Hand-over note: visit to a rental firm for film and theatre make-up crews

They need a tall folding director's chair, with arms, a back and a footrest, so that the artist can stand while working. Their present chairs are too heavy and fall open when carried. Volume is 6,000 a year.

We supply the frame. Their sewing shop makes the seat and back cloths, which crews slide on and off without tools. Each side hem of the seat holds a 6 mm rod.

**Open**
- Seat rails 670 to 830 mm above the floor; back at least 320 mm above them; armrests 150 to 200 mm above them.
- No wider than 610 mm.
- Locks open before the cloths are fitted.
- Takes a sitter of 100 kg and a firm lean of 350 N on the back cloth.
- Doesn't tip with a sitter on a floor that slopes 10 degrees.

**Footrest**
- At least 350 mm long, 400 to 530 mm below the seat rails, and level within 2 degrees.
- Takes 450 N on its tread, and mustn't flip up when a foot lands on one end.

**Folded**
- Fits a van shelf with 1,050 mm of height and 250 mm of width for each chair.
- Stands by itself on a level floor.
- Stays shut when one person carries it by one hand.

**General**
- Frame no heavier than 6.5 kg without cloths.
- Nothing loose to lose, apart from the cloths.
- Visible surfaces black, because of stage light, and fit for daily wiping and knocks.
- Used indoors and under awnings, on hard floors.

Processes and suppliers are open.

**Design reasoning**

**Getting a bar-height chair under a 1,050 mm shelf**

A sitter of 100 kg is 981 N. I size for 1,110 N on the seat rails, 500 N on the footrest and a lean of 410 N on the back, which leaves at least a tenth in hand.

The frame is a scissor: two welded leg frames that cross on one axis running front to rear. Closing a scissor makes it taller. Mine has its seat rails at 748 mm open and 907 mm folded. With a fixed back only 320 mm high, the folded chair would stand 1,227 mm. Even at the lowest seat allowed, 670 mm, with the same spread of the legs, it would be about 1,130 mm. So the back must fold. Posts that pull out of sockets would do it, but they are loose pieces. I hinge each arm frame to the outer edge of its seat rail, so that it hangs upside down beside the legs. That sets the thickness: two rails of 52 mm, two hinges of 12.3 mm and two arm rails of 45 mm make 219 mm.

Each frame stands 34 degrees from upright when open. The foot centres are 451 mm from the pivot, so the pivot sits at 450.7 × cos 34° + 17.7 = 391 mm and the feet are 504 mm apart. The legs also lean 6 degrees in side view. With the sitter's centre of mass at about 1.07 m and the front feet on average 227 mm forward of the middle, the chair tips at 12 degrees. Upright legs would reach only 180 mm, and tip at 9.5.

**Legs**

Each foot carries 277 N, 252 mm to the side of the pivot: 70 Nm. A 6061-T6 tube of 35 x 20 x 1.5 mm, with its 35 mm in the plane of that bending, has a section modulus of about 1,080 mm³ at the pivot hole, so this bending gives 65 MPa. With the cloth's pull and the lean of the legs I estimate 130 MPa at the worst hole, against the 144 I allow; that needs a test. Steel legs of the same outline with 1 mm walls would weigh 2.5 kg instead of 1.3, and take the frame to 6.6 kg.

The bolts run front to rear, so they don't meet the leaning tubes squarely. Each hole gets a flanged zinc sleeve from either side. The flange is a wedge that gives the bolt a square seat, and the pair meets inside before a nut can crush the tube. A chair takes 20 sleeves, 120,000 a year, which suits die casting.

**Keeping it open, and keeping it shut**

The seat cloth could limit the opening, as on many folding chairs, but this frame must lock without it. I put a pair of steel links across each scissor, 173 mm above the pivot. Their knee goes 4.5 degrees past straight, where a tab on one link lands on the other. With the weight on the rails and no help from the cloth, a stay pulls with 555 N × (207 + 252) mm / 143 mm / 2, about 900 N. The links are 22 x 3 mm strip in S355.

They work in the gap between inner and outer legs. With pins parallel to the pivot, a folded link would stand upright between leaning legs, and over its 97 mm the leg would come 10 mm closer; there are 2.3 mm. So the stay pins tilt 4 degrees toward a common point and the links are cranked 2.2 degrees.

Disc springs press nylon spacers and shims at the pivots and stays. I estimate 10 Nm of friction when folded, where about 2 Nm is enough to carry the chair by one rail.

**The back pulls on the hinges**

A lean on the back cloth pulls both posts inward. I take 410 N on each, 268 mm above the hinge pins: 110 Nm. The raised arm rail lies flat on the seat rail and bears out to 46 mm from the pins, so the hinges are lifted with 110 / 0.046 = 2,390 N. This is why the arm rail is 45 mm wide. At 30 mm the lever would be 31 mm and the hinge stress half as high again, past yield. The leaves are 3 mm S355, with a 6 mm pin.

The back post sees 410 N × 246 mm = 101 Nm beside its weld. With 2 mm walls that is 85 MPa, against about 110 MPa of yield in welded 6061. With 1.5 mm walls it would be 108, so only the front posts get those.

The seat rail is our own extrusion: a hollow wedge whose top comes level when the chair opens. Its 7.5 mm groove has a 4.2 mm mouth, so the 6 mm hem rod slides in from the end and can't pull out. The groove lies 61 mm from the hinge pin, clear of the raised arm.

**A footrest that lets the legs close**

A bar fixed to both front legs would stop the scissor. Mine is a plank that turns on one 10 mm shoulder screw in the inner front leg and lands on a pin in the outer one, 205 mm away. It overhangs both. A foot on the end beyond the screw, 94 mm out, lifts the other end with 500 × 94 / 205 = 230 N, so a sprung hook snaps under the pin. The plank is an extruded box 15 mm deep with a lip, which is milled away where the outer leg passes. Its screw leans 3 degrees, half the lean of the leg, which brings the stowed tip 16 mm closer to the legs. The tread pays for that with a slope.

**Making and assembling 6,000 a year**

Tubes are sawn, TIG welded, jig-drilled and powder coated black, with vent holes where a hollow is welded shut. Links, leaves and brackets are stamped; rivets and pins are cold headed; feet and plugs are moulded in hard TPE with barbs. Screws, lock nuts, disc springs, nylon washers and blind rivets are bought.

After coating, sleeves and feet are pressed in, and the hinge leaves riveted on. The footrest goes on the inner frame. The frames are nested and bolted at the pivot, then the stays are fitted with the frame half open, where the tools have room. The arms are pinned on, and the support pin goes in last.

**Check against the brief**

- Seat rails 748 mm (670 to 830 asked), back 363 mm above them (320 or more), armrest tops 176 mm above (150 to 200): met.
- Open width 548 mm over the hinges, of 610: met.
- Locks without cloths, its knees 4.5 degrees past straight; 6 mm hem rod held by a 4.2 mm mouth: met. On the bare frame I estimate that 35 N under a knee is enough to free it.
- Cloths on and off without tools: to be tried. The back slips over the posts, but the seat is sewn 1% short, so it goes in with the knees raised, and pressing them down must stretch it with about 300 N.
- Sitter: to be tested. My estimates stay inside the limits.
- Lean of 350 N: to be tested. At 410 N the hinges have a margin of only about 1.3 to yield, and I expect about 530 N to reach it. The arm rail's face under the back post relies on its weld fillets for a comfortable margin; their size must be worked out and drawn.
- Tipping with a sitter: to be tested. It tips at 12 degrees with the weight centred, but 38 mm off centre is enough to bring that down to 10. A floor rail under each leg frame must carry the feet 300 mm forward and back of the middle, which allows 300 − 1,070 × tan 10° = 111 mm off centre that way for about half a kilo more; sideways the feet leave 252 − 189 = 63 mm. The model below has none of the changes in this list yet; the rails, the weld fillets, the footrest's new slope and screw, and the black finishes hold up its release.
- Footrest 396 mm long (350 or more), about 470 mm below the seat rails (400 to 530): met.
- Footrest level: missed. It is level along its length, but its front edge rises 2.5 degrees. The screw and the support pin must lean 2 degrees instead of 3, which gives 2 × cos 34° = 1.7 and puts the stowed tip 5 mm further out.
- Footrest load: to be tested; I estimate 490 MPa in the screw. It is no step: about 290 N on it tips the empty chair. People will climb by it all the same. On the floor rails the feet stand only 11 mm ahead of the tread's front edge, 289 mm from the middle, so a climber's forward push may still tip the chair. At 100 kg he brings 981 N, about 960 MPa in a screw that yields near 1,100, and a brisk step adds to that. So the screw must be 12 mm thick, with the parts on it bored to suit, which gives 960 × (10/12)³ = 556 MPa; the test must include both the push and the step.
- Flipping up: prevented by the hook; to be tested.
- Folded 914 x 219 mm, for a shelf of 1,050 x 250: met.
- Stands folded: yes on a level floor, but I estimate that it tips at 3.5 degrees. That is the price of a thin package. The buyer must say whether it will do; if not, 250 − 219 = 31 mm of shelf width is left for folding the legs less far, which sets the feet wider apart.
- Stays shut when carried: to be tested.
- About 5.4 kg, or 5.9 with the floor rails, of 6.5: met.
- Nothing loose: met; every piece is welded, riveted, pressed in, trapped or held by a lock nut.
- Black: missed in part. Tubes, links, hinges and plugs are black, but the pivot bolts, the sleeves at the pivots and the footrest, the stay bolts and collars, the knee rivets, the support pin, the footrest's barrel and a few nuts stay bright zinc, the catch spring is bare stainless steel, the pivot spacers are grey, and the footrest's friction washer has no colour set. All of these must be ordered black: the zinc passivated black, the spring coated, the spacers and the washer in black nylon.
- Wiping and knocks: coat to be tested, as are the plating in damp air under awnings and the grip of the TPE feet on hard floors.

design.py (build123d, millimetres) builds the pieces and their assembly, and ends with product, the parts list, where each made piece names the folder of its shop programs. Its other words: bodies: what moves as one, the first standing still; joins: how the copies of a body hold; joints: a tree, each at 0 in the pose drawn; stops: copies that meet at the end of a range; loops: pins that close a linkage; followers: pushed along until they touch; springs: their two ends; order: each copy with the way it comes from, and how far; show: about six seconds of the product at work; set: formed after fitting; carries: the load of its use; yearly: how many are made in a year; spec: the ratings, loads, sizes and flows of such a product; turn: leaves its place by turning. Part 1 of 2:

FILE: design.py
"""Tall folding director's chair: the bare frame, folded, with its arms hanging and its footrest upright.

The seat and back cloths are packed apart: the seat slides into the rails' grooves, the back over the posts.
"""
from math import acos, asin, atan, cos, degrees, hypot, radians, sin, sqrt, tan

from build123d import *


# Tubes: 6061 aluminium, all 20 thick one way
THIN, WALL, HEAVY_WALL = 20, 1.5, 2  # walls; heavier in the back posts and under the hinges
LEG_W, LEG_R = 35, 8  # width across the chair
RAIL_W, POST_W, TUBE_R = 40, 30, 6  # armrests; posts and stretchers; their corners
BASE_W, BASE_R = 45, 5  # the base rails: their width is the lever that holds the back up
VENT_D = 4  # lets the air out of tubes that are welded shut

# Scissor frame. "side" is where a frame's seat rail lies, "end" is the chair's front (+1) or rear (-1)
INNER, OUTER, FRONT, REAR = 1, -1, 1, -1
FOLDED, LEAN = 4.5, 6  # legs from upright: across the chair, and in side view
OPENED = 34
SWING = OPENED - FOLDED
PIVOT_Z, STRETCHER_DROP = 467, 378  # the stretchers below the pivot
M6, M6_HOLE, M8_HOLE, WASHER_T = 6, 6.2, 8.4, 1.6

# DIN 2093 disc springs keep up the friction of the joints: outside, bore, thickness, free height, fitted height
PIVOT_SPRING = (12.5, 6.2, 0.7, 1, 0.82)  # 540 N; its nut is run down until it is flat, then eased an eighth of a turn
DISC_SPRING = (18, 8.2, 0.8, 1.3, 0.95)  # 740 N; the stays' collars set it, and on the footrest the nut does, in the same way
DISC_H = DISC_SPRING[-1]

# Stays. All their pins aim at one point of the pivot axis, so that the links fold along the leaning legs and lie straight when open
STAY_UP, LINK_T = 173, 3  # bolt above the pivot, along the inner leg
STAY_TILT, LINK_W, LINK_BEND_R, EYE_L, KNEE_PLAY = 4, 22, 4.5, 14, 0.3
LUG_X, LUG_W, LUG_L, OVER_CENTRE = 26, 9, 7, 4.5  # the stop lug beyond the knee
KNEE_D, KNEE_TAIL_D, KNEE_HEAD_D, KNEE_HEAD_H, KNEE_SET_D = 7, 5, 11, 1.8, 7.5  # shoulder rivet
COLLAR_D, COLLAR_FLANGE, COLLAR_H = 8, 12, 3  # a link turns on it, between a disc spring and a nylon shim
STAY_SEAT, SHIM_T = 11.3, 1  # from the middle of a leg to the face of its sleeve; the shim
KNEE_HOLE, KNEE_TAIL_HOLE, EYE_HOLE = KNEE_D + 0.2, KNEE_TAIL_D + 0.2, COLLAR_D + 0.2
COLLAR_L = SHIM_T + LINK_T + DISC_H
STAY_PITCH = 2 * (STAY_SEAT + SHIM_T + LINK_T) + KNEE_PLAY  # from leg to leg along a bolt
STAY_R = STAY_UP * cos(radians(LEAN)) / sin(radians(STAY_TILT))  # from that point to the middle of the inner leg
PLAIN_R = STAY_R + STAY_SEAT + SHIM_T
STOP_R = PLAIN_R + LINK_T + KNEE_PLAY
CRANK = degrees(asin(sin(radians(STAY_TILT)) * sin(radians(OPENED))))  # between the two eyes of a link
LUG_Y = LINK_W / 2 / cos(radians(OVER_CENTRE)) + (LUG_X + LINK_BEND_R + LINK_T) * tan(radians(OVER_CENTRE))

# The outer legs stand off the inner ones by the room that the stays need
LEG_X = {INNER: 164.5}
LEG_X[OUTER] = LEG_X[INNER] + STAY_PITCH * cos(radians(LEAN - STAY_TILT)) / cos(radians(LEAN))
SPACER_D, SPACER_L = 12, 7
PIVOT_SEAT = (LEG_X[OUTER] - LEG_X[INNER] - SPACER_L) / 2

# Seat rail: its top is level when the chair is open
SEAT_L, SEAT_W, SEAT_Z = 422, 52, 867
SEAT_R, VOID_R = 2, 1  # its hollow wedge section
SEAT_LIP_T = 2  # the lip that the posts of a hanging arm rest against
# The groove lies inboard of the raised arm, and takes a 6 mm keder rod. The seat is sewn 1% short, so that the stays stretch it with about 300 N
GROOVE_D, GROOVE_MOUTH, GROOVE_IN, WEB_U = 7.5, 4.2, 61, 13

# Hinges
HINGE_X, HINGE_L, HINGE_Z, HINGE_RISE = 115, 56, 908, 2  # the pin lies a little above the hanging base rail
LEAF_T, PIN_D, CURL_R, CURL, KNUCKLE_PLAY = 3, 6, 3.15, 290, 0.4
PIN_HEAD, PIN_TAIL, PIN_HOLLOW, PIN_EDGE = (10, 1.8), (9, 1.2), (4.4, 1.5), 1  # diameter and height of each
KNUCKLE_R, PIN_L = CURL_R + LEAF_T, HINGE_L + KNUCKLE_PLAY
HINGE_Y = SEAT_W + KNUCKLE_R
SEAT_LEAF, ARM_LEAF = (28, 19), (20, HINGE_RISE + THIN / 2)  # from the pin to a leaf's edge, and to its rivets
RIVET_D, RIVET_HOLE, RIVET_XS = 4.8, 5, (-19, 0, 19)  # blind rivets, with room for the coat

# Arm frames, hanging
RAIL_L, POST_X, ARMREST_X, ARMREST_Z, BACK_END_Z = 408, 150, 19, 740, 546
ARM_Y, BASE_Z = HINGE_Y + KNUCKLE_R + BASE_W / 2, HINGE_Z - HINGE_RISE - THIN / 2
POST_L, BACK_L = BASE_Z - ARMREST_Z - THIN, BASE_Z - THIN / 2 - BACK_END_Z
WINDOW_PLAY = 0.2  # round the back post in the armrest

# Footrest: x along its bolt from the middle of the inner leg, z along the plank, the tread toward -y
REST_DROP, REST_LEAN = 177, 3  # its bolt below the pivot; it leans so that its tail clears the leg
REST_WIDE_X, REST_NARROW_X, REST_FRONT_X, REST_TAIL, REST_TIP = 17, 48, 107, -94, 298
SWEEP_Z, SWEEP_R, SWEEP_BLEND = 205, 300, 60
REST_BOX_W, REST_T, REST_WALL, REST_R, REST_LIP_T, REST_OFF = 58, 15, 2, 3, 4, 15.5  # section
AXLE_D, AXLE_L, AXLE_THREAD, AXLE_HOLE = 10, 100, 13.25, 10.4  # ISO 7379 shoulder screw, M8
BRACKET_L, REST_SEAT, FRICTION_T = 62, 11.6, 2
BRACKET_X0, BRACKET_X1 = REST_SEAT + FRICTION_T, AXLE_L - REST_SEAT + 1  # the shoulder ends inside the sleeve, so the nut sets the friction
BRACKET_T, BRACKET_BEND_R, EAR_R = 2.5, 2.5, 10
TAB_Z0, TAB_Z1, TAB_X = 12, 34, -6  # the tab that meets the leg when the footrest is upright
REST_RIVETS = [(68, z) for z in (-21, 21)]
BARREL_D, BARREL_L = 14, BRACKET_X1 - BRACKET_X0 - 2 * BRACKET_T - 0.5  # it drops in between the coated ears
SUPPORT_DROP, SUPPORT_D, SUPPORT_L, SUPPORT_CHAMFER = 196, 14, 22, 1
SUPPORT_SHANK, SUPPORT_TAIL, SUPPORT_SOCKET = 22, 15, (6, 5)  # an M8 tail; a socket for a 6 mm hexagon key

# Catch under the footrest: its bracket lands on the support pin, and its hook snaps under the pin
CATCH_X, CATCH_Z, CATCH_DROP, CATCH_SADDLE = 62, 205, 16.5, 9.2  # the hook's rivet; from there down to the pin
CATCH_W, CATCH_BASE, CATCH_RIVETS = 32, 34, [(x, 24) for x in (-8, 8)]
HOOK_BOSS, HOOK_THROAT, HOOK_BACK, HOOK_BILL, HOOK_RAMP, HOOK_PLAY, HOOK_R = 8.5, 9.5, 19, 6.5, 35, 0.5, 1.5
TAIL_L, TAIL_DROP, TAIL_W, PIP_X, PIP_W = 42, 6, 8, 22, 4.5  # squeezed toward the plank, the tail frees the hook
SPRING_D, SPRING_WIRE, SPRING_COILS, SPRING_FREE = 9, 0.7, 8, 44  # it stands on the pip, and passes through the plank's underside
SPRING_L = TAIL_DROP + CATCH_DROP + REST_T - REST_WALL

# Flanged sleeves, one from each side of a leg. A flange is a wedge, which gives the slanted bolt a square seat
PIVOT_SLEEVE = (M6, 9, 13, PIVOT_SEAT, 0)  # bolt, shank, flange, seat, the bolt's tilt
STAY_SLEEVE, REST_SLEEVE = (M6, 9, 18, STAY_SEAT, STAY_TILT), (AXLE_D, 14, 20, REST_SEAT, REST_LEAN)
SLEEVE_PLAY, SLEEVE_GRIP, SLEEVE_GAP, SLEEVE_LAND = 0.1, 0.1, 0.2, 2  # a pair meets before the nut can crush the tube

# Feet and plugs: TPE of about 95 Shore A, so that their barbs take up the scatter of a raw tube bore
POST_CAP, SEAT_CAP, REST_CAP = (3, 2), (3.5, 1.5), (2, 1)  # height, edge radius
SHANK_WALL, DRAFT = 3.2, 1
BARB_BITE, BARB_LAND, BARB_LEAD, BARB_ANGLES = 0.3, 4, 2, (6, 6, 20)  # the last leads into the tube
SHANK_L = len(BARB_ANGLES) * (BARB_LAND + BARB_LEAD)
FOOT_SLANT = sin(radians(LEAN)) * cos(radians(FOLDED))
FOOT_H = LEG_R + (LEG_W / 2 - LEG_R) * sqrt(1 - FOOT_SLANT**2) + (THIN / 2 - LEG_R) * FOOT_SLANT
LEG_DOWN = (PIVOT_Z - FOOT_H) / cos(radians(LEAN)) / cos(radians(FOLDED))

UP, DOWN = (Align.CENTER, Align.CENTER, Align.MIN), (Align.CENTER, Align.CENTER, Align.MAX)


# ---------------------------------------------------------------- places

def frame_at(side):
    return Pos(0, 0, PIVOT_Z) * Rot(-side * FOLDED, 0, 0)


def leg_at(side, end):
    return frame_at(side) * Pos(end * LEG_X[side], 0, 0) * Rot(0, -end * LEAN, 0)


def side_at(side):
    return Rot(0, 0, 0 if side == INNER else 180)


def along_x(x, way=1):
    return Pos(x, 0, 0) * Rot(0, 90 * way, 0)


def rail_plane(side, end):
    """The underside of the seat rail, as a leg sees it."""
    return Plane(leg_at(side, end).inverse() * Pos(0, 0, SEAT_Z))


def ray(end, rise, across):
    """A direction toward that end of the chair, rising in a plane that is turned across it."""
    rise, across = radians(rise), radians(across)
    return Vector(end * cos(rise), sin(rise) * sin(across), sin(rise) * cos(across))


def stay_centre(end):
    return Vector(end * (LEG_X[INNER] - STAY_UP * sin(radians(LEAN)) - STAY_R * cos(radians(STAY_TILT))), 0, PIVOT_Z)


def stay_bolt_at(side, end, r, way=1):
    axis = ray(end, STAY_TILT, side * FOLDED)
    return Plane(stay_centre(end) + axis * r, z_dir=axis * way).location


def stay_stack_at(side, end, z, way=1):
    """On a stay bolt, z from the middle of its leg toward the link."""
    return stay_bolt_at(side, end, STAY_R + (side == OUTER) * STAY_PITCH + side * z, side * way)


def knee_r(r):
    return r * cos(radians(CRANK)) + EYE_L * sin(radians(CRANK))


def knee_at(side, end, r):
    """On the knee's axis, for a link whose bolt eye lies at r; x points away from that side's bolt."""
    bolt = ray(end, STAY_TILT, side * FOLDED)
    axis = ray(end, degrees(atan(bolt.Z / abs(bolt.X)) + acos(cos(radians(CRANK)) / hypot(bolt.X, bolt.Z))), 0)
    return Plane(stay_centre(end) + axis * knee_r(r), x_dir=axis * bolt.dot(axis) - bolt, z_dir=axis).location


PIVOT = Pos(0, 0, PIVOT_Z)
REST_AT = leg_at(INNER, FRONT) * Pos(0, 0, -REST_DROP) * Rot(0, LEAN - REST_LEAN, 0)
SUPPORT_AT = leg_at(OUTER, FRONT) * Pos(0, 0, -SUPPORT_DROP) * Rot(0, LEAN - REST_LEAN, 0)
CATCH = Plane((CATCH_X, CATCH_DROP - REST_OFF, CATCH_Z), x_dir=(0, 0, 1), z_dir=(1, 0, 0)).location  # on the plank: x toward its tip, y toward its tread
HOOK_Z = -KNEE_PLAY - LINK_T
SPRING = CATCH * Pos(PIP_X, -TAIL_DROP, HOOK_Z + LINK_T / 2) * Rot(-90, 0, 0)


# ---------------------------------------------------------------- tubes

def tube_section(w, h, r, wall=WALL):
    with BuildSketch() as section:
        RectangleRounded(w, h, r)
        RectangleRounded(w - 2 * wall, h - 2 * wall, r - wall, mode=Mode.SUBTRACT)
    return section.sketch


def drill(holes):
    """Each hole is (place, diameter, depth), and runs along the place's -z."""
    for place, d, depth in holes:
        with Locations(place):
            Cylinder(d / 2, depth, align=DOWN, mode=Mode.SUBTRACT)


def wall_hole(place, d, wall=WALL):
    return place * Pos(0, 0, 1), d, wall + 3


def leg_vent(end):
    return wall_hole(Pos(0, 0, -STRETCHER_DROP / cos(radians(LEAN))) * along_x(-end * THIN / 2, -end), VENT_D)


def leg_bolts(side, end):
    """The pivot, the stay and the footrest: each a place whose x runs along the bolt, and its sleeve."""
    stagger = STAY_PITCH * sin(radians(STAY_TILT)) / cos(radians(LEAN)) if side == OUTER else 0
    bolts = [(0, PIVOT_SLEEVE), (STAY_UP + stagger, STAY_SLEEVE)]
    if end == FRONT:
        bolts.append((-REST_DROP if side == INNER else -SUPPORT_DROP, REST_SLEEVE))
    return [(Pos(0, 0, z) * Rot(0, end * (LEAN - sleeve[-1]), 0), sleeve) for z, sleeve in bolts]


def leg_holes(side, end):
    return [(place * along_x(seat), d, 2 * seat) for place, (_, d, _, seat, _) in leg_bolts(side, end)]


def sleeves_at(side, end, bolt):
    """The one that faces out of the chair, then the one that faces in."""
    place, (*_, seat, _) = leg_bolts(side, end)[bolt]
    return [leg_at(side, end) * place * along_x(way * seat, way) * Rot(0, 0, 90 - 90 * end) for way in (end, -end)]


def make_sleeve(bolt, d, flange, seat, tilt):
    """Its square face lies at z = 0. A straight land bears in the wall and on the bolt; the rest has draft."""
    length, land = seat - SLEEVE_GAP / 2, seat - THIN / 2 + SLEEVE_LAND
    r, bore, draft = (d + SLEEVE_GRIP) / 2, (bolt + SLEEVE_PLAY) / 2, (length - land) * tan(radians(DRAFT))
    with BuildPart() as sleeve:
        Cylinder(flange / 2, seat, align=DOWN)
        split(bisect_by=Plane(Pos(0, 0, -seat) * Rot(0, tilt - LEAN, 0) * Pos(0, 0, THIN / 2)), keep=Keep.TOP)
        with BuildSketch(Plane.XZ):
            Polygon((bore, 0), (bore, -land), (bore + draft, -length), (r - draft, -length), (r, -land), (r, 0), align=None)
        revolve(axis=Axis.Z)
        Hole(bore)
    return sleeve.part


def make_leg(side, end):
    with BuildPart() as leg:
        with BuildSketch(Plane.XY.offset(-LEG_DOWN)):
            add(tube_section(THIN, LEG_W, LEG_R))
        extrude(amount=HINGE_Z)
        split(bisect_by=rail_plane(side, end), keep=Keep.BOTTOM)
        drill([leg_vent(end), *leg_holes(side, end)])
    return leg.part


def stretcher_length(side):
    return 2 * (LEG_X[side] + STRETCHER_DROP * tan(radians(LEAN))) - THIN / cos(radians(LEAN))


def make_stretcher(side):
    half = stretcher_length(side) / 2
    with BuildPart() as stretcher:
        with BuildSketch(Plane.YZ):
            add(tube_section(THIN, POST_W, TUBE_R))
        extrude(amount=half + THIN, both=True)
        for end in (FRONT, REAR):
            split(bisect_by=Plane((end * half, 0, 0), z_dir=ray(end, LEAN, 0)), keep=Keep.BOTTOM)
    return stretcher.part


def hinge_rivet_xs():
    return [end * HINGE_X + x for end in (FRONT, REAR) for x in RIVET_XS]


def base_rail_holes():
    return [wall_hole(Pos(x, -BASE_W / 2, 0) * Rot(90, 0, 0), RIVET_HOLE, HEAVY_WALL) for x in hinge_rivet_xs()]


def base_rail_vents():
    return [wall_hole(Pos(end * POST_X, 0, -THIN / 2) * Rot(180, 0, 0), VENT_D, HEAVY_WALL) for end in (FRONT, REAR)]


def make_base_rail():
    with BuildPart() as rail:
        with BuildSketch(Plane.YZ):
            add(tube_section(BASE_W, THIN, BASE_R, HEAVY_WALL))
        extrude(amount=RAIL_L / 2, both=True)
        drill(base_rail_holes() + base_rail_vents())
    return rail.part


WINDOW_X, WINDOW = -POST_X - ARMREST_X, (THIN + 2 * WINDOW_PLAY, POST_W + 2 * WINDOW_PLAY, TUBE_R + WINDOW_PLAY)


def make_armrest():
    with BuildPart() as armrest:
        with BuildSketch(Plane.YZ):
            add(tube_section(RAIL_W, THIN, TUBE_R))
        extrude(amount=RAIL_L / 2, both=True)
        with BuildSketch(), Locations((WINDOW_X, 0)):
            RectangleRounded(*WINDOW)
        extrude(amount=THIN, both=True, mode=Mode.SUBTRACT)
    return armrest.part


def make_post(length, wall):
    with BuildPart() as post:
        with BuildSketch():
            add(tube_section(THIN, POST_W, TUBE_R, wall))
        extrude(amount=length)
    return post.part


# ---------------------------------------------------------------- seat rail

def seat_top(u):
    return HINGE_Z - SEAT_Z + HINGE_RISE / cos(radians(SWING)) - (HINGE_Y - u) * tan(radians(SWING))


GROOVE_AT = Pos(HINGE_Y, HINGE_Z - SEAT_Z) * Rot(0, 0, SWING) * Pos(-GROOVE_IN, HINGE_RISE - GROOVE_D / 2 - WALL)


def seat_cell(u0, u1, inset, r):
    """A slice of the rail's wedge, with its top and bottom moved in."""
    sink = inset / cos(radians(SWING))
    with BuildSketch() as cell:
        Polygon((u0, inset), (u1, inset), (u1, seat_top(u1) - sink), (u0, seat_top(u0) - sink), align=None)
        fillet(cell.vertices(), r)
    return cell.sketch


def hem_groove():
    with BuildSketch() as groove, Locations(GROOVE_AT):
        Circle(GROOVE_D / 2)
        Rectangle(GROOVE_MOUTH, GROOVE_D, align=(Align.CENTER, Align.MIN))
    return groove.sketch


def seat_lip():
    with BuildSketch() as lip, Locations((SEAT_W - SEAT_R - 1, 0)):
        Rectangle(ARM_Y - POST_W / 2 - SEAT_W + SEAT_R + 1, SEAT_LIP_T, align=Align.MIN)
        fillet(lip.vertices().group_by(Axis.X)[-1], 1)
    return lip.sketch


def seat_plug_void():
    return seat_cell(WEB_U, SEAT_W - HEAVY_WALL, WALL, VOID_R)


def seat_section():
    with BuildSketch() as section:
        add(seat_cell(0, SEAT_W, 0, SEAT_R))
        add(hem_groove(), mode=Mode.SUBTRACT)
        fillet(section.vertices().sort_by_distance(GROOVE_AT.position)[:4], 0.6)
        add(seat_lip())
        add(seat_plug_void(), mode=Mode.SUBTRACT)
    return section.sketch


def seat_rail_holes():
    return [wall_hole(Pos(x, SEAT_W, HINGE_Z - SEAT_Z - SEAT_LEAF[1]) * Rot(-90, 0, 0), RIVET_HOLE, HEAVY_WALL) for x in hinge_rivet_xs()]


def make_seat_rail():
    with BuildPart() as rail:
        with BuildSketch(Plane.YZ):
            add(seat_section())
        extrude(amount=SEAT_L / 2, both=True)
        drill(seat_rail_holes())
    return rail.part


# ---------------------------------------------------------------- hinge leaves

KNUCKLE_L = (HINGE_L - 3 * KNUCKLE_PLAY) / 4
KNUCKLE_XS = [-HINGE_L / 2 + 2 * k * (KNUCKLE_L + KNUCKLE_PLAY) for k in (0, 1)]
LEAF_BACK, LEAF_R = KNUCKLE_R + KNUCKLE_PLAY, 2  # the edge between the knuckles; the corners


def leaf_outline(width, reach=0):
    """The plate below the pin, and two fingers that run on by reach."""
    with BuildSketch() as outline:
        with Locations((0, -width)):
            Rectangle(HINGE_L, width - LEAF_BACK, align=(Align.CENTER, Align.MIN))
        fillet(outline.vertices().group_by(Axis.Y)[0], LEAF_R)
        with Locations([(x, -LEAF_BACK) for x in KNUCKLE_XS]):
            Rectangle(KNUCKLE_L, LEAF_BACK + reach, align=Align.MIN)
    return outline.sketch


def make_hinge_leaf(width, drop):
    """The pin lies on the x axis."""
    with BuildPart() as leaf:
        with BuildSketch(Plane.XY.offset(-KNUCKLE_R)):
            add(leaf_outline(width))
            with Locations([(x, -drop) for x in RIVET_XS]):
                Circle(RIVET_HOLE / 2, mode=Mode.SUBTRACT)
        extrude(amount=LEAF_T)
        revolve(leaf.faces().filter_by(Axis.Y).group_by(Axis.Y)[-1], Axis.X, CURL)
    return leaf.part


def make_hinge_pin():
    """As set: only its hollow tail is rolled over, below z = 0, so the shank doesn't swell in the knuckles."""
    with BuildPart() as pin:
        for z, (d, h) in ((-PIN_TAIL[1], PIN_TAIL), (0, (PIN_D, PIN_L)), (PIN_L, PIN_HEAD)):
            with BuildSketch(Plane.XY.offset(z)):
                Circle(d / 2)
            extrude(amount=h)
        fillet([pin.edges().sort_by(Axis.Z)[k] for k in (0, -1)], PIN_EDGE)
        Cylinder(PIN_HOLLOW[0] / 2, 2 * PIN_HOLLOW[1], mode=Mode.SUBTRACT)
    return pin.part


# ---------------------------------------------------------------- stays

def link_flats(r):
    """The flat lengths from the knee, and from the bolt, to a link's crank."""
    setback = LINK_BEND_R * tan(radians(CRANK / 2))
    return r * sin(radians(CRANK)) - EYE_L * cos(radians(CRANK)) - setback, EYE_L - setback


def eye_outline(length):
    with BuildSketch() as outline:
        Rectangle(length, LINK_W, align=(Align.MAX, Align.CENTER))
        Circle(LINK_W / 2)
    return outline.sketch


def lug_outline(length, hand, reach=0):
    """The knee's end of a stop link, up to the bend of its lug and on by reach."""
    w, top = LINK_W / 2, LUG_Y + LUG_W
    corners = [(-length, -w), (w / 2, -w), (LUG_X - w / 2, LUG_Y), (LUG_X + reach, LUG_Y), (LUG_X + reach, top), (w / 2, top), (-w, w), (-length, w)]
    with BuildSketch() as outline:
        Polygon(*[(x, hand * y) for x, y in corners[::hand]], align=None)
        fillet(outline.vertices().filter_by_position(Axis.X, -LINK_W, LUG_X - 1), LINK_BEND_R)
    return outline.sketch

def cranked_link(knee_outline, r, knee_hole):
    body, eye = link_flats(r)
    bolt_eye = Pos(0, 0, -knee_r(r)) * Rot(0, -CRANK, 0) * Pos(0, 0, r) * Rot(0, 0, 180)
    with BuildPart() as link:
        with BuildSketch():
            add(knee_outline)
            Circle(knee_hole / 2, mode=Mode.SUBTRACT)
        extrude(amount=LINK_T)
        revolve(link.faces().sort_by(Axis.X)[0], Axis((-body, 0, -LINK_BEND_R), (0, -1, 0)), CRANK)
        with BuildSketch(bolt_eye):
            add(eye_outline(eye))
            Circle(EYE_HOLE / 2, mode=Mode.SUBTRACT)
        extrude(amount=LINK_T)
    return link.part


def make_plain_link():
    return cranked_link(eye_outline(link_flats(PLAIN_R)[0]), PLAIN_R, KNEE_HOLE)


def make_stop_link(hand):
    with BuildPart() as link:
        add(cranked_link(lug_outline(link_flats(STOP_R)[0], hand), STOP_R, KNEE_TAIL_HOLE))
        revolve(link.faces().sort_by(Axis.X)[-1], Axis((LUG_X, 0, -LINK_BEND_R), (0, 1, 0)), 90)
        extrude(link.faces().filter_by(Axis.Z).sort_by(Axis.Z)[0], LUG_L)
    return link.part


def make_knee_rivet():
    """As set: its shoulder bears on the stop link at z = 0, and leaves the plain link free."""
    shoulder = LINK_T + KNEE_PLAY
    with BuildPart() as rivet:
        for d, z, h in ((KNEE_HEAD_D, -shoulder - KNEE_HEAD_H, KNEE_HEAD_H), (KNEE_D, -shoulder, shoulder), (KNEE_TAIL_D, 0, LINK_T), (KNEE_SET_D, LINK_T, KNEE_HEAD_H)):
            with BuildSketch(Plane.XY.offset(z)):
                Circle(d / 2)
            extrude(amount=h)
        fillet([rivet.edges().sort_by(Axis.Z)[k] for k in (0, -1)], 0.8)
    return rivet.part


def make_collar():
    """The bolt clamps it to the leg's sleeve, at z = 0, so that the link turns against neither head nor nut."""
    with BuildPart() as collar:
        Cylinder(COLLAR_D / 2, COLLAR_L, align=UP)
        with Locations((0, 0, COLLAR_L)):
            Cylinder(COLLAR_FLANGE / 2, COLLAR_H, align=UP)
        Hole(M6_HOLE / 2)
    return collar.part


# ---------------------------------------------------------------- footrest

REST_BOX_AT = Pos(REST_FRONT_X - REST_BOX_W / 2, -REST_OFF - REST_T / 2)


def rest_voids():
    """Two cells, with a web between them."""
    w = (REST_BOX_W - 3 * REST_WALL) / 2
    with BuildSketch(mode=Mode.PRIVATE) as cells, GridLocations(w + REST_WALL, 0, 2, 1):
        RectangleRounded(w, REST_T - 2 * REST_WALL, REST_R - REST_WALL)
    return cells.faces()


def rest_section():
    with BuildSketch() as section:
        with Locations(REST_BOX_AT):
            RectangleRounded(REST_BOX_W, REST_T, REST_R)
        with Locations((REST_WIDE_X, -REST_OFF - REST_T)):
            Rectangle(REST_BOX_AT.position.X - REST_WIDE_X, REST_LIP_T, align=Align.MIN)
        fillet(section.vertices().group_by(Axis.X)[0], 1)
        with Locations(REST_BOX_AT):
            add(rest_voids(), mode=Mode.SUBTRACT)
    return section.sketch


def rest_sweep():
    """The S-curve from the narrow edge to the wide one: its start, the point where it turns, and its end (x, z)."""
    turn = acos(1 - (REST_NARROW_X - REST_WIDE_X) / (SWEEP_R + SWEEP_BLEND))
    return [(REST_NARROW_X - r * (1 - cos(turn)), SWEEP_Z - r * sin(turn)) for r in (0, SWEEP_R, SWEEP_R + SWEEP_BLEND)]


def rest_holes():
    """In the underside, for the rivets of both brackets and for the hook's spring."""
    spots = [*REST_RIVETS, *((CATCH_X + z, CATCH_Z + x) for x, z in CATCH_RIVETS)]
    holes = [(x, z, RIVET_HOLE) for x, z in spots] + [(SPRING.position.X, SPRING.position.Z, SPRING_D + 1)]
    return [wall_hole(Pos(x, -REST_OFF, z) * Rot(-90, 0, 0), d, REST_WALL) for x, z, d in holes]


def make_footrest():
    start, turn, finish = rest_sweep()
    with BuildPart() as rest:
        with BuildSketch(Plane.XY.offset(REST_TAIL)):
            add(rest_section())
        extrude(amount=REST_TIP - REST_TAIL)
        with BuildSketch(Plane.XZ):
            with BuildLine():
                RadiusArc(start, turn, SWEEP_R)
                RadiusArc(turn, finish, -SWEEP_BLEND)
                Polyline(finish, (0, finish[1]), (0, REST_TIP), (REST_NARROW_X, REST_TIP), start)
            make_face()
        extrude(amount=REST_OFF + REST_T, mode=Mode.SUBTRACT)
        drill(rest_holes())
    return rest.part


BRACKET_ROOT = BRACKET_T + BRACKET_BEND_R  # outer radius of its bends
EAR_Y, TAB_Y = BRACKET_ROOT - REST_OFF, LEG_W / 2 - BRACKET_BEND_R  # where its ears begin, and the bend of its tab


def ear_outline(tab=False, reach=0):
    """An ear of the bracket in (y, z). The inner one goes up to the bend of its tab, and on by reach."""
    half, knee = BRACKET_L / 2, EAR_Y + 2 * BRACKET_T
    top = [(EAR_R, TAB_Z0), (TAB_Y + reach, TAB_Z0), (TAB_Y + reach, TAB_Z1), (EAR_R, TAB_Z1)] if tab else [(EAR_R, EAR_R)]
    with BuildSketch() as outline:
        Polygon((EAR_Y, -half), (knee, -half), (EAR_R, -EAR_R), *top, (knee, half), (EAR_Y, half), align=None)
        fillet(outline.vertices().filter_by_position(Axis.X, knee - 1, EAR_R + 1), 3)
    return outline.sketch


def make_bracket():
    x0, x1 = BRACKET_X0 + BRACKET_ROOT, BRACKET_X1 - BRACKET_ROOT
    with BuildPart() as bracket:
        with Locations((x0, -REST_OFF, 0)):
            Box(x1 - x0, BRACKET_T, BRACKET_L, align=(Align.MIN, Align.MIN, Align.CENTER))
        ends = bracket.faces().sort_by(Axis.X)
        revolve(ends[0], Axis((x0, EAR_Y, 0), (0, 0, -1)), 90)
        revolve(ends[-1], Axis((x1, EAR_Y, 0), (0, 0, 1)), 90)
        for x, tab in ((BRACKET_X0, True), (BRACKET_X1 - BRACKET_T, False)):
            with BuildSketch(Plane.YZ.offset(x)):
                add(ear_outline(tab))
                Circle(AXLE_HOLE / 2, mode=Mode.SUBTRACT)
            extrude(amount=BRACKET_T)
        revolve(bracket.faces().sort_by(Axis.Y)[-1], Axis((BRACKET_X0 - BRACKET_BEND_R, TAB_Y, 0), (0, 0, 1)), 90)
        extrude(bracket.faces().sort_by(Axis.X)[0], BRACKET_X0 - BRACKET_BEND_R - TAB_X)
        drill((Pos(x, BRACKET_T - REST_OFF, z) * Rot(-90, 0, 0), RIVET_HOLE, BRACKET_T) for x, z in REST_RIVETS)
    return bracket.part


CATCH_ROOT = LINK_T + LINK_BEND_R  # outer radius of its bend


def catch_outline(reach=0):
    """The wall that lands on the support pin, up to its bend and on by reach."""
    with BuildSketch() as outline:
        with Locations((0, -CATCH_SADDLE)):
            Rectangle(CATCH_W, CATCH_SADDLE + CATCH_DROP - CATCH_ROOT + reach, align=(Align.CENTER, Align.MIN))
        fillet(outline.vertices().group_by(Axis.Y)[0], LINK_BEND_R)
    return outline.sketch


def make_catch_bracket():
    with BuildPart() as bracket:
        with BuildSketch():
            add(catch_outline())
            Circle(KNEE_TAIL_HOLE / 2, mode=Mode.SUBTRACT)
        extrude(amount=LINK_T)
        revolve(bracket.faces().sort_by(Axis.Y)[-1], Axis((0, CATCH_DROP - CATCH_ROOT, CATCH_ROOT), (1, 0, 0)), 90)
        extrude(bracket.faces().sort_by(Axis.Z)[-1], CATCH_BASE - CATCH_ROOT)
        drill((Pos(x, CATCH_DROP, z) * Rot(-90, 0, 0), RIVET_HOLE, LINK_T) for x, z in CATCH_RIVETS)
    return bracket.part


def hook_outline():
    """Its heel rests on the plank. The bill lies straight under the rivet, so no load opens it; the ramp below lets the pin in."""
    bill = -CATCH_SADDLE - SUPPORT_D - HOOK_PLAY
    toe = bill - (HOOK_BILL + HOOK_BOSS) / tan(radians(HOOK_RAMP))
    pip = [(PIP_X + x * PIP_W / 2, y * PIP_W - TAIL_DROP) for x, y in ((1, 0), (1, 1), (-1, 1), (-1, 0))]
    with BuildSketch() as outline:
        Polygon((-HOOK_BOSS, -HOOK_BOSS), (HOOK_THROAT, -HOOK_BOSS), (HOOK_THROAT, bill), (-HOOK_BILL, bill), (HOOK_BOSS, toe),
                (HOOK_BACK, bill - TAIL_W), (HOOK_BACK, bill + TAIL_DROP), (TAIL_L, -TAIL_DROP - TAIL_W), (TAIL_L, -TAIL_DROP), *pip,
                (PIP_X - SPRING_D, -TAIL_DROP), (HOOK_BOSS, HOOK_BOSS), (-HOOK_R, CATCH_DROP), (-HOOK_BOSS, CATCH_DROP), align=None)
        boss, *others = outline.vertices().sort_by_distance((-HOOK_BOSS, -HOOK_BOSS, 0))
        fillet(others, HOOK_R)
        fillet(outline.vertices().sort_by_distance(boss)[0], HOOK_BOSS)
    return outline.sketch


def make_hook():
    with BuildPart() as hook:
        with BuildSketch():
            add(hook_outline())
            Circle(KNEE_HOLE / 2, mode=Mode.SUBTRACT)
        extrude(amount=LINK_T)
    return hook.part


def make_support_pin():
    """The shoulder lies at z = 0; the tail is threaded M8."""
    with BuildPart() as pin:
        Cylinder(SUPPORT_D / 2, SUPPORT_L, align=UP)
        Cylinder(AXLE_D / 2, SUPPORT_SHANK, align=DOWN)
        Cylinder(4, SUPPORT_SHANK + SUPPORT_TAIL, align=DOWN)
        chamfer([pin.edges().sort_by(Axis.Z)[k] for k in (0, -1)], SUPPORT_CHAMFER)
        with BuildSketch(Plane.XY.offset(SUPPORT_L)):
            RegularPolygon(SUPPORT_SOCKET[0] / 2, 6, major_radius=False)
        extrude(amount=-SUPPORT_SOCKET[1], mode=Mode.SUBTRACT)
    return pin.part


def make_ring(d, bore, length):
    with BuildPart() as ring:
        Cylinder(d / 2, length, align=UP)
        Hole(bore / 2)
    return ring.part


def make_barrel():
    return make_ring(BARREL_D, AXLE_HOLE, BARREL_L)


def make_catch_spring():
    return make_ring(SPRING_D, SPRING_D - 2 * SPRING_WIRE, SPRING_L)


# ---------------------------------------------------------------- feet and plugs

def add_shank(bore):
    """A hollow shank below z = 0, with barbed rings that are larger than the tube's bore."""
    ring, hollow = (offset(bore, by, mode=Mode.PRIVATE) for by in (BARB_BITE, BARB_BITE - SHANK_WALL))
    for k, angle in enumerate(BARB_ANGLES):
        top = -k * (BARB_LAND + BARB_LEAD)
        extrude(Pos(0, 0, top) * ring, BARB_LAND, dir=(0, 0, -1))
        extrude(Pos(0, 0, top - BARB_LAND) * ring, BARB_LEAD, dir=(0, 0, -1), taper=angle)
    extrude(Pos(0, 0, -SHANK_L) * hollow, SHANK_L, dir=(0, 0, 1), taper=DRAFT, mode=Mode.SUBTRACT)


def plug(outline, bores, height, edge):
    with BuildPart() as part:
        extrude(outline, height, dir=(0, 0, 1), taper=2 * DRAFT)
        fillet(part.edges().group_by(Axis.Z)[-1], edge)
        for bore in bores:
            add_shank(bore)
            fillet(part.faces().filter_by(Axis.Z).sort_by_distance(bore.face().center())[0].edges(), 0.8)
    return part.part


def make_post_plug():
    return plug(RectangleRounded(THIN, POST_W, TUBE_R), [RectangleRounded(THIN - 2 * HEAVY_WALL, POST_W - 2 * HEAVY_WALL, TUBE_R - HEAVY_WALL)], *POST_CAP)


def make_footrest_plug():
    return plug(RectangleRounded(REST_BOX_W, REST_T, REST_R), rest_voids(), *REST_CAP)


def make_seat_plug(hand):
    """It covers the sawn lip too, and is notched so that the seat's hem slides into the groove."""
    with BuildPart() as part:
        add(plug(seat_cell(0, SEAT_W, 0, SEAT_R), [seat_plug_void()], *SEAT_CAP))
        extrude(seat_lip(), SEAT_CAP[0] - SEAT_CAP[1], dir=(0, 0, 1), taper=DRAFT)
        extrude(hem_groove(), SEAT_CAP[0], dir=(0, 0, 1), taper=-DRAFT, mode=Mode.SUBTRACT)
    return part.part if hand == 1 else mirror(part.part, Plane.YZ)


def dome(w, h, r):
    """Half round about x, with drafted flanks."""
    with BuildPart(mode=Mode.PRIVATE) as part:
        with BuildSketch() as half:
            Trapezoid(w, h / 2, 90 - 2 * DRAFT, align=(Align.CENTER, Align.MIN))
            fillet(half.vertices().group_by(Axis.Y)[-1], r)
        revolve(axis=Axis.X, revolution_arc=180)
    return part.part


def domed_plug(w, h, r, wall=WALL):
    bore, thick = RectangleRounded(w - 2 * wall, h - 2 * wall, r - wall), wall + SHANK_WALL + 0.1
    with BuildPart() as part:
        add(dome(w, h, r))
        add_shank(bore)
        add(dome(w - 2 * thick, h - 2 * thick, max(r - thick, 1)), mode=Mode.SUBTRACT)
    return part.part


def make_base_plug():
    return domed_plug(BASE_W, THIN, BASE_R, HEAVY_WALL)


def make_rail_plug():
    return domed_plug(RAIL_W, THIN, TUBE_R)


def make_foot():
    """Half round across the chair, so that it rolls as the legs spread."""
    return domed_plug(THIN, LEG_W, LEG_R)


# ---------------------------------------------------------------- bought parts

def make_button_screw(length):
    """ISO 7380 M6."""
    with BuildPart() as screw:
        with BuildSketch(Plane.XZ):
            with BuildLine():
                Polyline((2.1, 3.3), (0, 3.3), (0, -length), (2.4, -length), (3, 0.6 - length), (3, 0), (5.25, 0), (5.25, 0.5))
                RadiusArc((5.25, 0.5), (2.1, 3.3), -6)
            make_face()
        revolve(axis=Axis.Z)
        with BuildSketch(Plane.XY.offset(1.2)):
            RegularPolygon(2, 6, major_radius=False)
        extrude(amount=3, mode=Mode.SUBTRACT)
    return screw.part


def hexagon(flats, height):
    with BuildPart() as part:
        Cylinder(flats / sqrt(3), height, align=UP)
        chamfer(part.edges().filter_by(GeomType.CIRCLE), flats / 16)
        with BuildSketch():
            RegularPolygon(flats / 2 - 0.01, 6, major_radius=False)
        extrude(amount=height, mode=Mode.INTERSECT)
    return part.part


def make_nut(d, flats, height, collar=0):
    with BuildPart() as nut:
        add(hexagon(flats, height))
        if collar:
            with Locations((0, 0, height)):
                Cone(0.47 * flats, 0.4 * flats, collar, align=UP)
        Hole(d / 2)
    return nut.part


def make_cap_nut():
    """DIN 986 M8."""
    with BuildPart() as nut:
        add(hexagon(13, 6.5))
        Cylinder(6, 13.7, align=UP)
        fillet(nut.edges().sort_by(Axis.Z)[-1], 3.5)
        Cylinder(4, 12, align=UP, mode=Mode.SUBTRACT)
    return nut.part


def make_shoulder_screw():
    """ISO 7379, 10 x M8."""
    with BuildPart() as screw:
        Cylinder(8, 7, align=UP)
        Cylinder(AXLE_D / 2, AXLE_L, align=DOWN)
        Cylinder(4, AXLE_L + AXLE_THREAD, align=DOWN)
        chamfer([screw.edges().sort_by(Axis.Z)[k] for k in (0, -1)], 0.6)
        with BuildSketch(Plane.XY.offset(7)):
            RegularPolygon(2.5, 6, major_radius=False)
        extrude(amount=-4.2, mode=Mode.SUBTRACT)
    return screw.part


def make_disc_spring(d, bore, t, free, height):
    """DIN 2093, pressed from its free height to the fitted one; its rim lies on z = 0."""
    with BuildPart() as spring:
        with BuildSketch(Plane.XZ):
            Polygon((d / 2 - t, 0), (d / 2, 0), (d / 2, t), (bore / 2 + t, height), (bore / 2, height), (bore / 2, height - t), align=None)
        revolve(axis=Axis.Z)
    return spring.part


def make_blind_rivet(grip):
    """ISO 15979, as set."""
    r = RIVET_D / 2
    with BuildPart() as rivet:
        with BuildSketch(Plane.XZ):
            with BuildLine():
                Polyline((2, 1.6), (1.3, 1.6), (1.3, -grip - 2.5), (r, -grip - 2.5), (3.2, -grip - 1), (3.2, -grip), (r, -grip), (r, 0), (4.75, 0))
                RadiusArc((4.75, 0), (2, 1.6), -4)
            make_face()
        revolve(axis=Axis.Z)
    return rivet.part


# ---------------------------------------------------------------- assembly

SIDES, ENDS = (OUTER, INNER), (FRONT, REAR)
CORNERS = [(side, end) for side in SIDES for end in ENDS]
HINGES = [side_at(side) * Pos(side * end * HINGE_X, HINGE_Y, HINGE_Z) for side, end in CORNERS]
SEAT_LEAVES, ARM_LEAVES = ([hinge * Rot(0, 0, turn) * Rot(90, 0, 0) for hinge in HINGES] for turn in (180, 0))
CATCH_AT = REST_AT * CATCH
STAY_ENDS = {INNER: (STAY_SEAT + COLLAR_L + COLLAR_H, 1), OUTER: (-STAY_SEAT, -1)}  # a stay bolt's head; its nut is at the other end

if __name__ == "__main__":
    seat_rail, base_rail, armrest = make_seat_rail(), make_base_rail(), make_armrest()
    seat_leaf, arm_leaf, front_post, back_post = make_hinge_leaf(*SEAT_LEAF), make_hinge_leaf(*ARM_LEAF), make_post(POST_L, WALL), make_post(BACK_L, HEAVY_WALL)
    foot, base_plug, rail_plug, post_plug, rest_plug = make_foot(), make_base_plug(), make_rail_plug(), make_post_plug(), make_footrest_plug()
    right_plug, left_plug, plain_link, knee_rivet = make_seat_plug(1), make_seat_plug(-1), make_plain_link(), make_knee_rivet()
    pivot_sleeve, stay_sleeve, rest_sleeve = (make_sleeve(*sleeve) for sleeve in (PIVOT_SLEEVE, STAY_SLEEVE, REST_SLEEVE))
    spacer, collar, shim = make_ring(SPACER_D, M6_HOLE, SPACER_L), make_collar(), make_ring(DISC_SPRING[0], M8_HOLE, SHIM_T)
    pivot_spring, disc_spring = make_disc_spring(*PIVOT_SPRING), make_disc_spring(*DISC_SPRING)
    pivot_bolt, stay_bolt, nut, hinge_pin = make_button_screw(65), make_button_screw(40), make_nut(6, 10, 5.2, 1.8), make_hinge_pin()
    hinge_rivet, rest_rivet, catch_rivet = (make_blind_rivet(grip) for grip in (LEAF_T + HEAVY_WALL, BRACKET_T + REST_WALL, LINK_T + REST_WALL))
    assembly = Compound(children=[
        leg_at(OUTER, FRONT) * make_leg(OUTER, FRONT),  # Outer front leg-1
        leg_at(OUTER, REAR) * make_leg(OUTER, REAR),  # Outer rear leg-1
        leg_at(INNER, FRONT) * make_leg(INNER, FRONT),  # Inner front leg-1
        leg_at(INNER, REAR) * make_leg(INNER, REAR),  # Inner rear leg-1
        frame_at(OUTER) * Pos(0, 0, -STRETCHER_DROP) * make_stretcher(OUTER),  # Outer stretcher-1
        frame_at(INNER) * Pos(0, 0, -STRETCHER_DROP) * make_stretcher(INNER),  # Inner stretcher-1
        *[side_at(s) * Pos(0, 0, SEAT_Z) * seat_rail for s in SIDES],  # Seat rail
        *[side_at(s) * Pos(SEAT_L / 2, 0, SEAT_Z) * Plane.YZ.location * right_plug for s in SIDES],  # Right seat plug
        *[side_at(s) * Pos(-SEAT_L / 2, 0, SEAT_Z) * Rot(0, 0, 180) * Plane.YZ.location * left_plug for s in SIDES],  # Left seat plug
        *[leg_at(s, e) * Pos(0, 0, -LEG_DOWN) * Rot(180, 0, 0) * foot for s, e in CORNERS],  # Foot
        *[place * pivot_sleeve for s, e in CORNERS for place in sleeves_at(s, e, 0)],  # Pivot sleeve
        *[PIVOT * along_x(e * (LEG_X[INNER] + PIVOT_SEAT), e) * spacer for e in ENDS],  # Pivot spacer
        *[PIVOT * along_x(e * (LEG_X[OUTER] + PIVOT_SEAT), e) * pivot_bolt for e in ENDS],  # Pivot bolt
        *[PIVOT * along_x(e * (LEG_X[INNER] - PIVOT_SEAT), -e) * pivot_spring for e in ENDS],  # Pivot spring
        *[PIVOT * along_x(e * (LEG_X[INNER] - PIVOT_SEAT - PIVOT_SPRING[-1]), -e) * nut for e in ENDS],  # Pivot nut

        knee_at(OUTER, FRONT, STOP_R) * make_stop_link(FRONT),  # Front stop link-1
        knee_at(OUTER, REAR, STOP_R) * make_stop_link(REAR),  # Rear stop link-1
        *[knee_at(INNER, e, PLAIN_R) * plain_link for e in ENDS],  # Plain link
        *[place * knee_rivet for place in (knee_at(OUTER, FRONT, STOP_R), knee_at(OUTER, REAR, STOP_R), CATCH_AT)],  # Knee rivet
        *[place * stay_sleeve for s, e in CORNERS for place in sleeves_at(s, e, 1)],  # Stay sleeve
        *[stay_stack_at(s, e, STAY_SEAT) * shim for s, e in CORNERS],  # Stay shim
        *[stay_stack_at(s, e, STAY_SEAT + SHIM_T + LINK_T) * disc_spring for s, e in CORNERS],  # Stay spring
        *[stay_stack_at(s, e, STAY_SEAT) * collar for s, e in CORNERS],  # Stay collar
        *[stay_stack_at(s, e, *STAY_ENDS[s]) * stay_bolt for s, e in CORNERS],  # Stay bolt
        *[stay_stack_at(s, e, *STAY_ENDS[-s]) * nut for s, e in CORNERS],  # Stay nut
        *[side_at(s) * Pos(0, ARM_Y, BASE_Z) * base_rail for s in SIDES],  # Arm base rail
        *[Pos(ARMREST_X, s * ARM_Y, ARMREST_Z) * armrest for s in SIDES],  # Armrest
        *[Pos(POST_X, s * ARM_Y, ARMREST_Z + THIN / 2) * front_post for s in SIDES],  # Front post
        *[Pos(-POST_X, s * ARM_Y, BACK_END_Z) * back_post for s in SIDES],  # Back post
        *[Pos(0, s * ARM_Y, BASE_Z) * along_x(e * RAIL_L / 2, e) * Rot(0, 0, 90) * base_plug for s, e in CORNERS],  # Base plug
        *[Pos(ARMREST_X, s * ARM_Y, ARMREST_Z) * along_x(e * RAIL_L / 2, e) * Rot(0, 0, 90) * rail_plug for s, e in CORNERS],  # Rail plug
        *[Pos(-POST_X, s * ARM_Y, BACK_END_Z) * Rot(180, 0, 0) * post_plug for s in SIDES],  # Post plug
        *[place * seat_leaf for place in SEAT_LEAVES],  # Hinge leaf
        *[place * arm_leaf for place in ARM_LEAVES],  # Arm leaf
        *[place * Pos(x, -drop, -CURL_R) * hinge_rivet for places, (_, drop) in ((SEAT_LEAVES, SEAT_LEAF), (ARM_LEAVES, ARM_LEAF)) for place in places for x in RIVET_XS],  # Hinge rivet
        *[hinge * along_x(HINGE_L / 2, -1) * hinge_pin for hinge in HINGES],  # Hinge pin
        REST_AT * make_footrest(),  # Footrest-1
        *[REST_AT * REST_BOX_AT * place * rest_plug for place in (Pos(0, 0, REST_TIP), Pos(0, 0, REST_TAIL) * Rot(180, 0, 0))],  # Footrest plug
        REST_AT * make_bracket(),  # Footrest bracket-1
        *[REST_AT * Pos(x, BRACKET_T - REST_OFF, z) * Rot(-90, 0, 0) * rest_rivet for x, z in REST_RIVETS],  # Footrest rivet
        REST_AT * along_x(BRACKET_X0 + BRACKET_T) * make_barrel(),  # Footrest barrel-1
        REST_AT * along_x(BRACKET_X1) * make_shoulder_screw(),  # Footrest bolt-1
        *[place * rest_sleeve for s in (INNER, OUTER) for place in sleeves_at(s, FRONT, 2)],  # Footrest sleeve
        REST_AT * along_x(REST_SEAT) * make_ring(20, 10.5, FRICTION_T),  # Friction washer-1
        REST_AT * along_x(-REST_SEAT, -1) * disc_spring,  # Footrest spring-1
        REST_AT * along_x(-REST_SEAT - DISC_H, -1) * make_cap_nut(),  # Cap nut-1
        CATCH_AT * make_catch_bracket(),  # Catch bracket-1
        CATCH_AT * Pos(0, 0, HOOK_Z) * make_hook(),  # Catch hook-1
        REST_AT * SPRING * make_catch_spring(),  # Catch spring-1
        *[CATCH_AT * Pos(x, CATCH_DROP - LINK_T, z) * Rot(90, 0, 0) * catch_rivet for x, z in CATCH_RIVETS],  # Catch rivet
        SUPPORT_AT * along_x(REST_SEAT) * make_support_pin(),  # Support pin-1
        SUPPORT_AT * along_x(-REST_SEAT, -1) * make_ring(16, M8_HOLE, WASHER_T),  # Support washer-1
        SUPPORT_AT * along_x(-REST_SEAT - WASHER_T, -1) * make_nut(8, 13, 6.8, 2.4),  # Support nut-1
    ])


# ---------------------------------------------------------------- product

def copies(name, *numbers):
    return [f"{name}-{n}" for n in numbers]


def made(material, finish, *names):
    return {name: {"folder": name.lower().replace(" ", "_"), "material": material, "finish": finish} for name in names}


def way(place, z=1):
    return list(Plane(place).z_dir * z)


def hinge(name, on, moves, place, z=1, **more):
    return {"name": name, "type": "hinge", "on": on, "moves": moves, "at": list(place.position), "axis": way(place, z), **more}


def put(names, direction=None, travel=40):
    return {"put": [names] if isinstance(names, str) else names, **({"from": list(direction), "travel": travel} if direction else {})}


def sleeve_steps(name, n, places):
    return [put(f"{name} sleeve-{2 * n - k}", way(place), 25) for k, place in zip((1, 0), places)]


def frame_steps(side, name, n):
    """A leg frame is TIG welded, drilled and coated, then takes its sleeves and feet."""
    legs = list(zip(ENDS, (f"{name} front leg-1", f"{name} rear leg-1"), (2 * n - 1, 2 * n)))
    return [put(f"Seat rail-{n}"),
            *(put(leg, (0, 0, -1)) for _, leg, _ in legs),
            put(f"{name} stretcher-1", way(frame_at(side), -1), 150),
            *(step for end, _, k in legs for bolt, kind in enumerate(("Pivot", "Stay")) for step in sleeve_steps(kind, k, sleeves_at(side, end, bolt))),
            *sleeve_steps("Footrest", 3 - n, sleeves_at(side, FRONT, 2)),
            *(put(f"Foot-{k}", way(leg_at(side, end), -1)) for end, _, k in legs)]


def leaves(name, n):
    """The two leaves on a rail, and their rivets."""
    first = 6 * n - 5 + 12 * (name == "Arm leaf")
    return copies(name, 2 * n - 1, 2 * n), copies("Hinge rivet", *range(first, first + 6))


def leaf_steps(name, n, y):
    return [put(names, (0, y, 0)) for names in leaves(name, n)]


def arm_steps(side, n):
    return [put(f"Arm base rail-{n}"), put([f"Front post-{n}", f"Back post-{n}"], (0, 0, -1)), put(f"Armrest-{n}", (0, 0, -1), 220),
            *(put([f"Base plug-{k}", f"Rail plug-{k}"], (end, 0, 0)) for end, k in zip(ENDS, (2 * n - 1, 2 * n))),
            put(f"Post plug-{n}", (0, 0, -1)), *leaf_steps("Arm leaf", n, -side)]


def stay_bolt_steps(side, end, n):
    gap, head = (Plane(stay_stack_at(side, end, 0, z)).z_dir for z in (1, side))
    return [put(f"Stay shim-{n}", Vector(0, end, 0).cross(gap * side), 25), put(f"Stay spring-{n}", gap), put(f"Stay collar-{n}", gap),
            put(f"Stay bolt-{n}", head, 50), put(f"Stay nut-{n}", -head)]


def stay_steps(end, name, n):
    knee = Plane(knee_at(OUTER, end, 0)).z_dir
    return [{"group": f"{name} stay", "steps": [put(f"{name} stop link-1"), put(f"Plain link-{n}", -knee), put(f"Knee rivet-{n}", -knee)]},
            put(f"@{name} stay", (0, -1, 0), 120), *stay_bolt_steps(OUTER, end, n), *stay_bolt_steps(INNER, end, n + 2)]


def footrest_steps():
    out, under = Plane(REST_AT).x_dir, Plane(REST_AT).y_dir
    return [{"group": "footrest", "steps": [
                put("Footrest-1"), put("Footrest plug-1", way(REST_AT)), put("Footrest plug-2", way(REST_AT, -1)),
                put("Footrest bracket-1", under), put(copies("Footrest rivet", 1, 2), under), put("Footrest barrel-1", under), put("Catch spring-1", under),
                {"group": "catch", "steps": [put("Catch bracket-1"), put("Catch hook-1", -out), put("Knee rivet-3", -out)]},
                put("@catch", under), put(copies("Catch rivet", 1, 2), under),
                put("Footrest bolt-1", out, 120), put("Friction washer-1", -out, 50)]},
            put("@footrest", out, 60), put("Footrest spring-1", -out), put("Cap nut-1", -out)]


def frame(n):
    """The small pieces that both leg frames carry."""
    return ([f"{name}-{n}" for name in ("Seat rail", "Right seat plug", "Left seat plug")] + sum(leaves("Hinge leaf", n), [])
            + [copy for name in ("Foot", "Stay bolt", "Stay nut", "Stay shim", "Stay collar", "Stay spring", "Hinge pin") for copy in copies(name, 2 * n - 1, 2 * n)]
            + [copy for name in ("Pivot sleeve", "Stay sleeve") for copy in copies(name, *range(4 * n - 3, 4 * n + 1))])


def arm(n):
    return ([f"{name}-{n}" for name in ("Arm base rail", "Armrest", "Front post", "Back post", "Post plug")] + sum(leaves("Arm leaf", n), [])
            + copies("Base plug", 2 * n - 1, 2 * n) + copies("Rail plug", 2 * n - 1, 2 * n))


LEGS = ["Outer front leg-1", "Outer rear leg-1", "Inner front leg-1", "Inner rear leg-1"]
SUPPORT_WAY = Plane(SUPPORT_AT).x_dir
KNEE_TURN = 180 + OVER_CENTRE - Plane(knee_at(OUTER, FRONT, 0)).x_dir.get_angle(Plane(knee_at(INNER, FRONT, 0)).x_dir)
OPEN_TURN, ARM_TURN, REST_TURN = 2 * SWING, 180 + SWING, 90 - OPENED
HOOK_TURN = degrees(asin((CATCH_DROP - HOOK_R) / hypot(TAIL_L - HOOK_R, TAIL_DROP + HOOK_R)) + atan((TAIL_DROP + HOOK_R) / (TAIL_L - HOOK_R)))
OPEN = {"outer legs": SWING, "open": OPEN_TURN}
POWDER, PLASTIC, ZINC = "#161616 paint", "#161616 plastic", "zinc steel"

product = {
    "name": "Tall folding director's chair frame",
    "yearly": 6000,
    "pieces": {
        **made("aluminium 6061-T6", POWDER, "Outer front leg", "Outer rear leg", "Inner front leg", "Inner rear leg", "Outer stretcher", "Inner stretcher",
               "Seat rail", "Arm base rail", "Armrest", "Front post", "Back post", "Footrest"),
        **made("TPE", PLASTIC, "Right seat plug", "Left seat plug", "Base plug", "Rail plug", "Post plug", "Footrest plug", "Foot"),
        # S355MC cold-forming strip, black zinc plated
        **made("structural steel S355", "blackened steel", "Front stop link", "Rear stop link", "Plain link", "Hinge leaf", "Arm leaf", "Catch bracket", "Catch hook"),
        **made("structural steel S355", POWDER, "Footrest bracket"),  # S355MC
        **made("mild steel S235", ZINC, "Footrest barrel"),
        **made("cold-heading steel C10C", ZINC, "Stay collar"),
        **made("zinc", ZINC, "Pivot sleeve", "Footrest sleeve"),
        **made("zinc", "blackened steel", "Stay sleeve"),  # black passivated
        **made("stainless steel 304", "stainless steel", "Catch spring"),
        "Knee rivet": {"folder": "knee_rivet", "material": "cold-heading steel C10C", "finish": ZINC, "set": True},
        "Hinge pin": {"folder": "hinge_pin", "material": "cold-heading steel C10C", "finish": "blackened steel", "set": True},
        "Support pin": {"folder": "support_pin", "material": "bolt steel 23MnB4", "finish": ZINC,
                        "threads": [{"male": True, "d": 8, "pitch": 1.25, "from": [0, 0, -SUPPORT_SHANK - 1.5], "to": [0, 0, -SUPPORT_SHANK - SUPPORT_TAIL]}]},
        **{name: {"bought": "DIN 2093 disc spring {} x {} x {}, free height {}".format(*size), "material": "spring steel", "finish": "blackened steel", "grams": grams}
           for name, size, grams in (("Pivot spring", PIVOT_SPRING, 0.5), ("Stay spring", DISC_SPRING, 1.3), ("Footrest spring", DISC_SPRING, 1.3))},
        "Pivot spacer": {"bought": f"nylon spacer {M6_HOLE} x {SPACER_D} x {SPACER_L}", "material": "PA6", "finish": "grey plastic", "grams": 0.7},
        # the button screws are class 10.9
        "Pivot bolt": {"bought": "ISO7380 M6x65"}, "Pivot nut": {"bought": "ISO7040 M6"},
        "Stay bolt": {"bought": "ISO7380 M6x40"}, "Stay nut": {"bought": "ISO7040 M6", "finish": "blackened steel"},
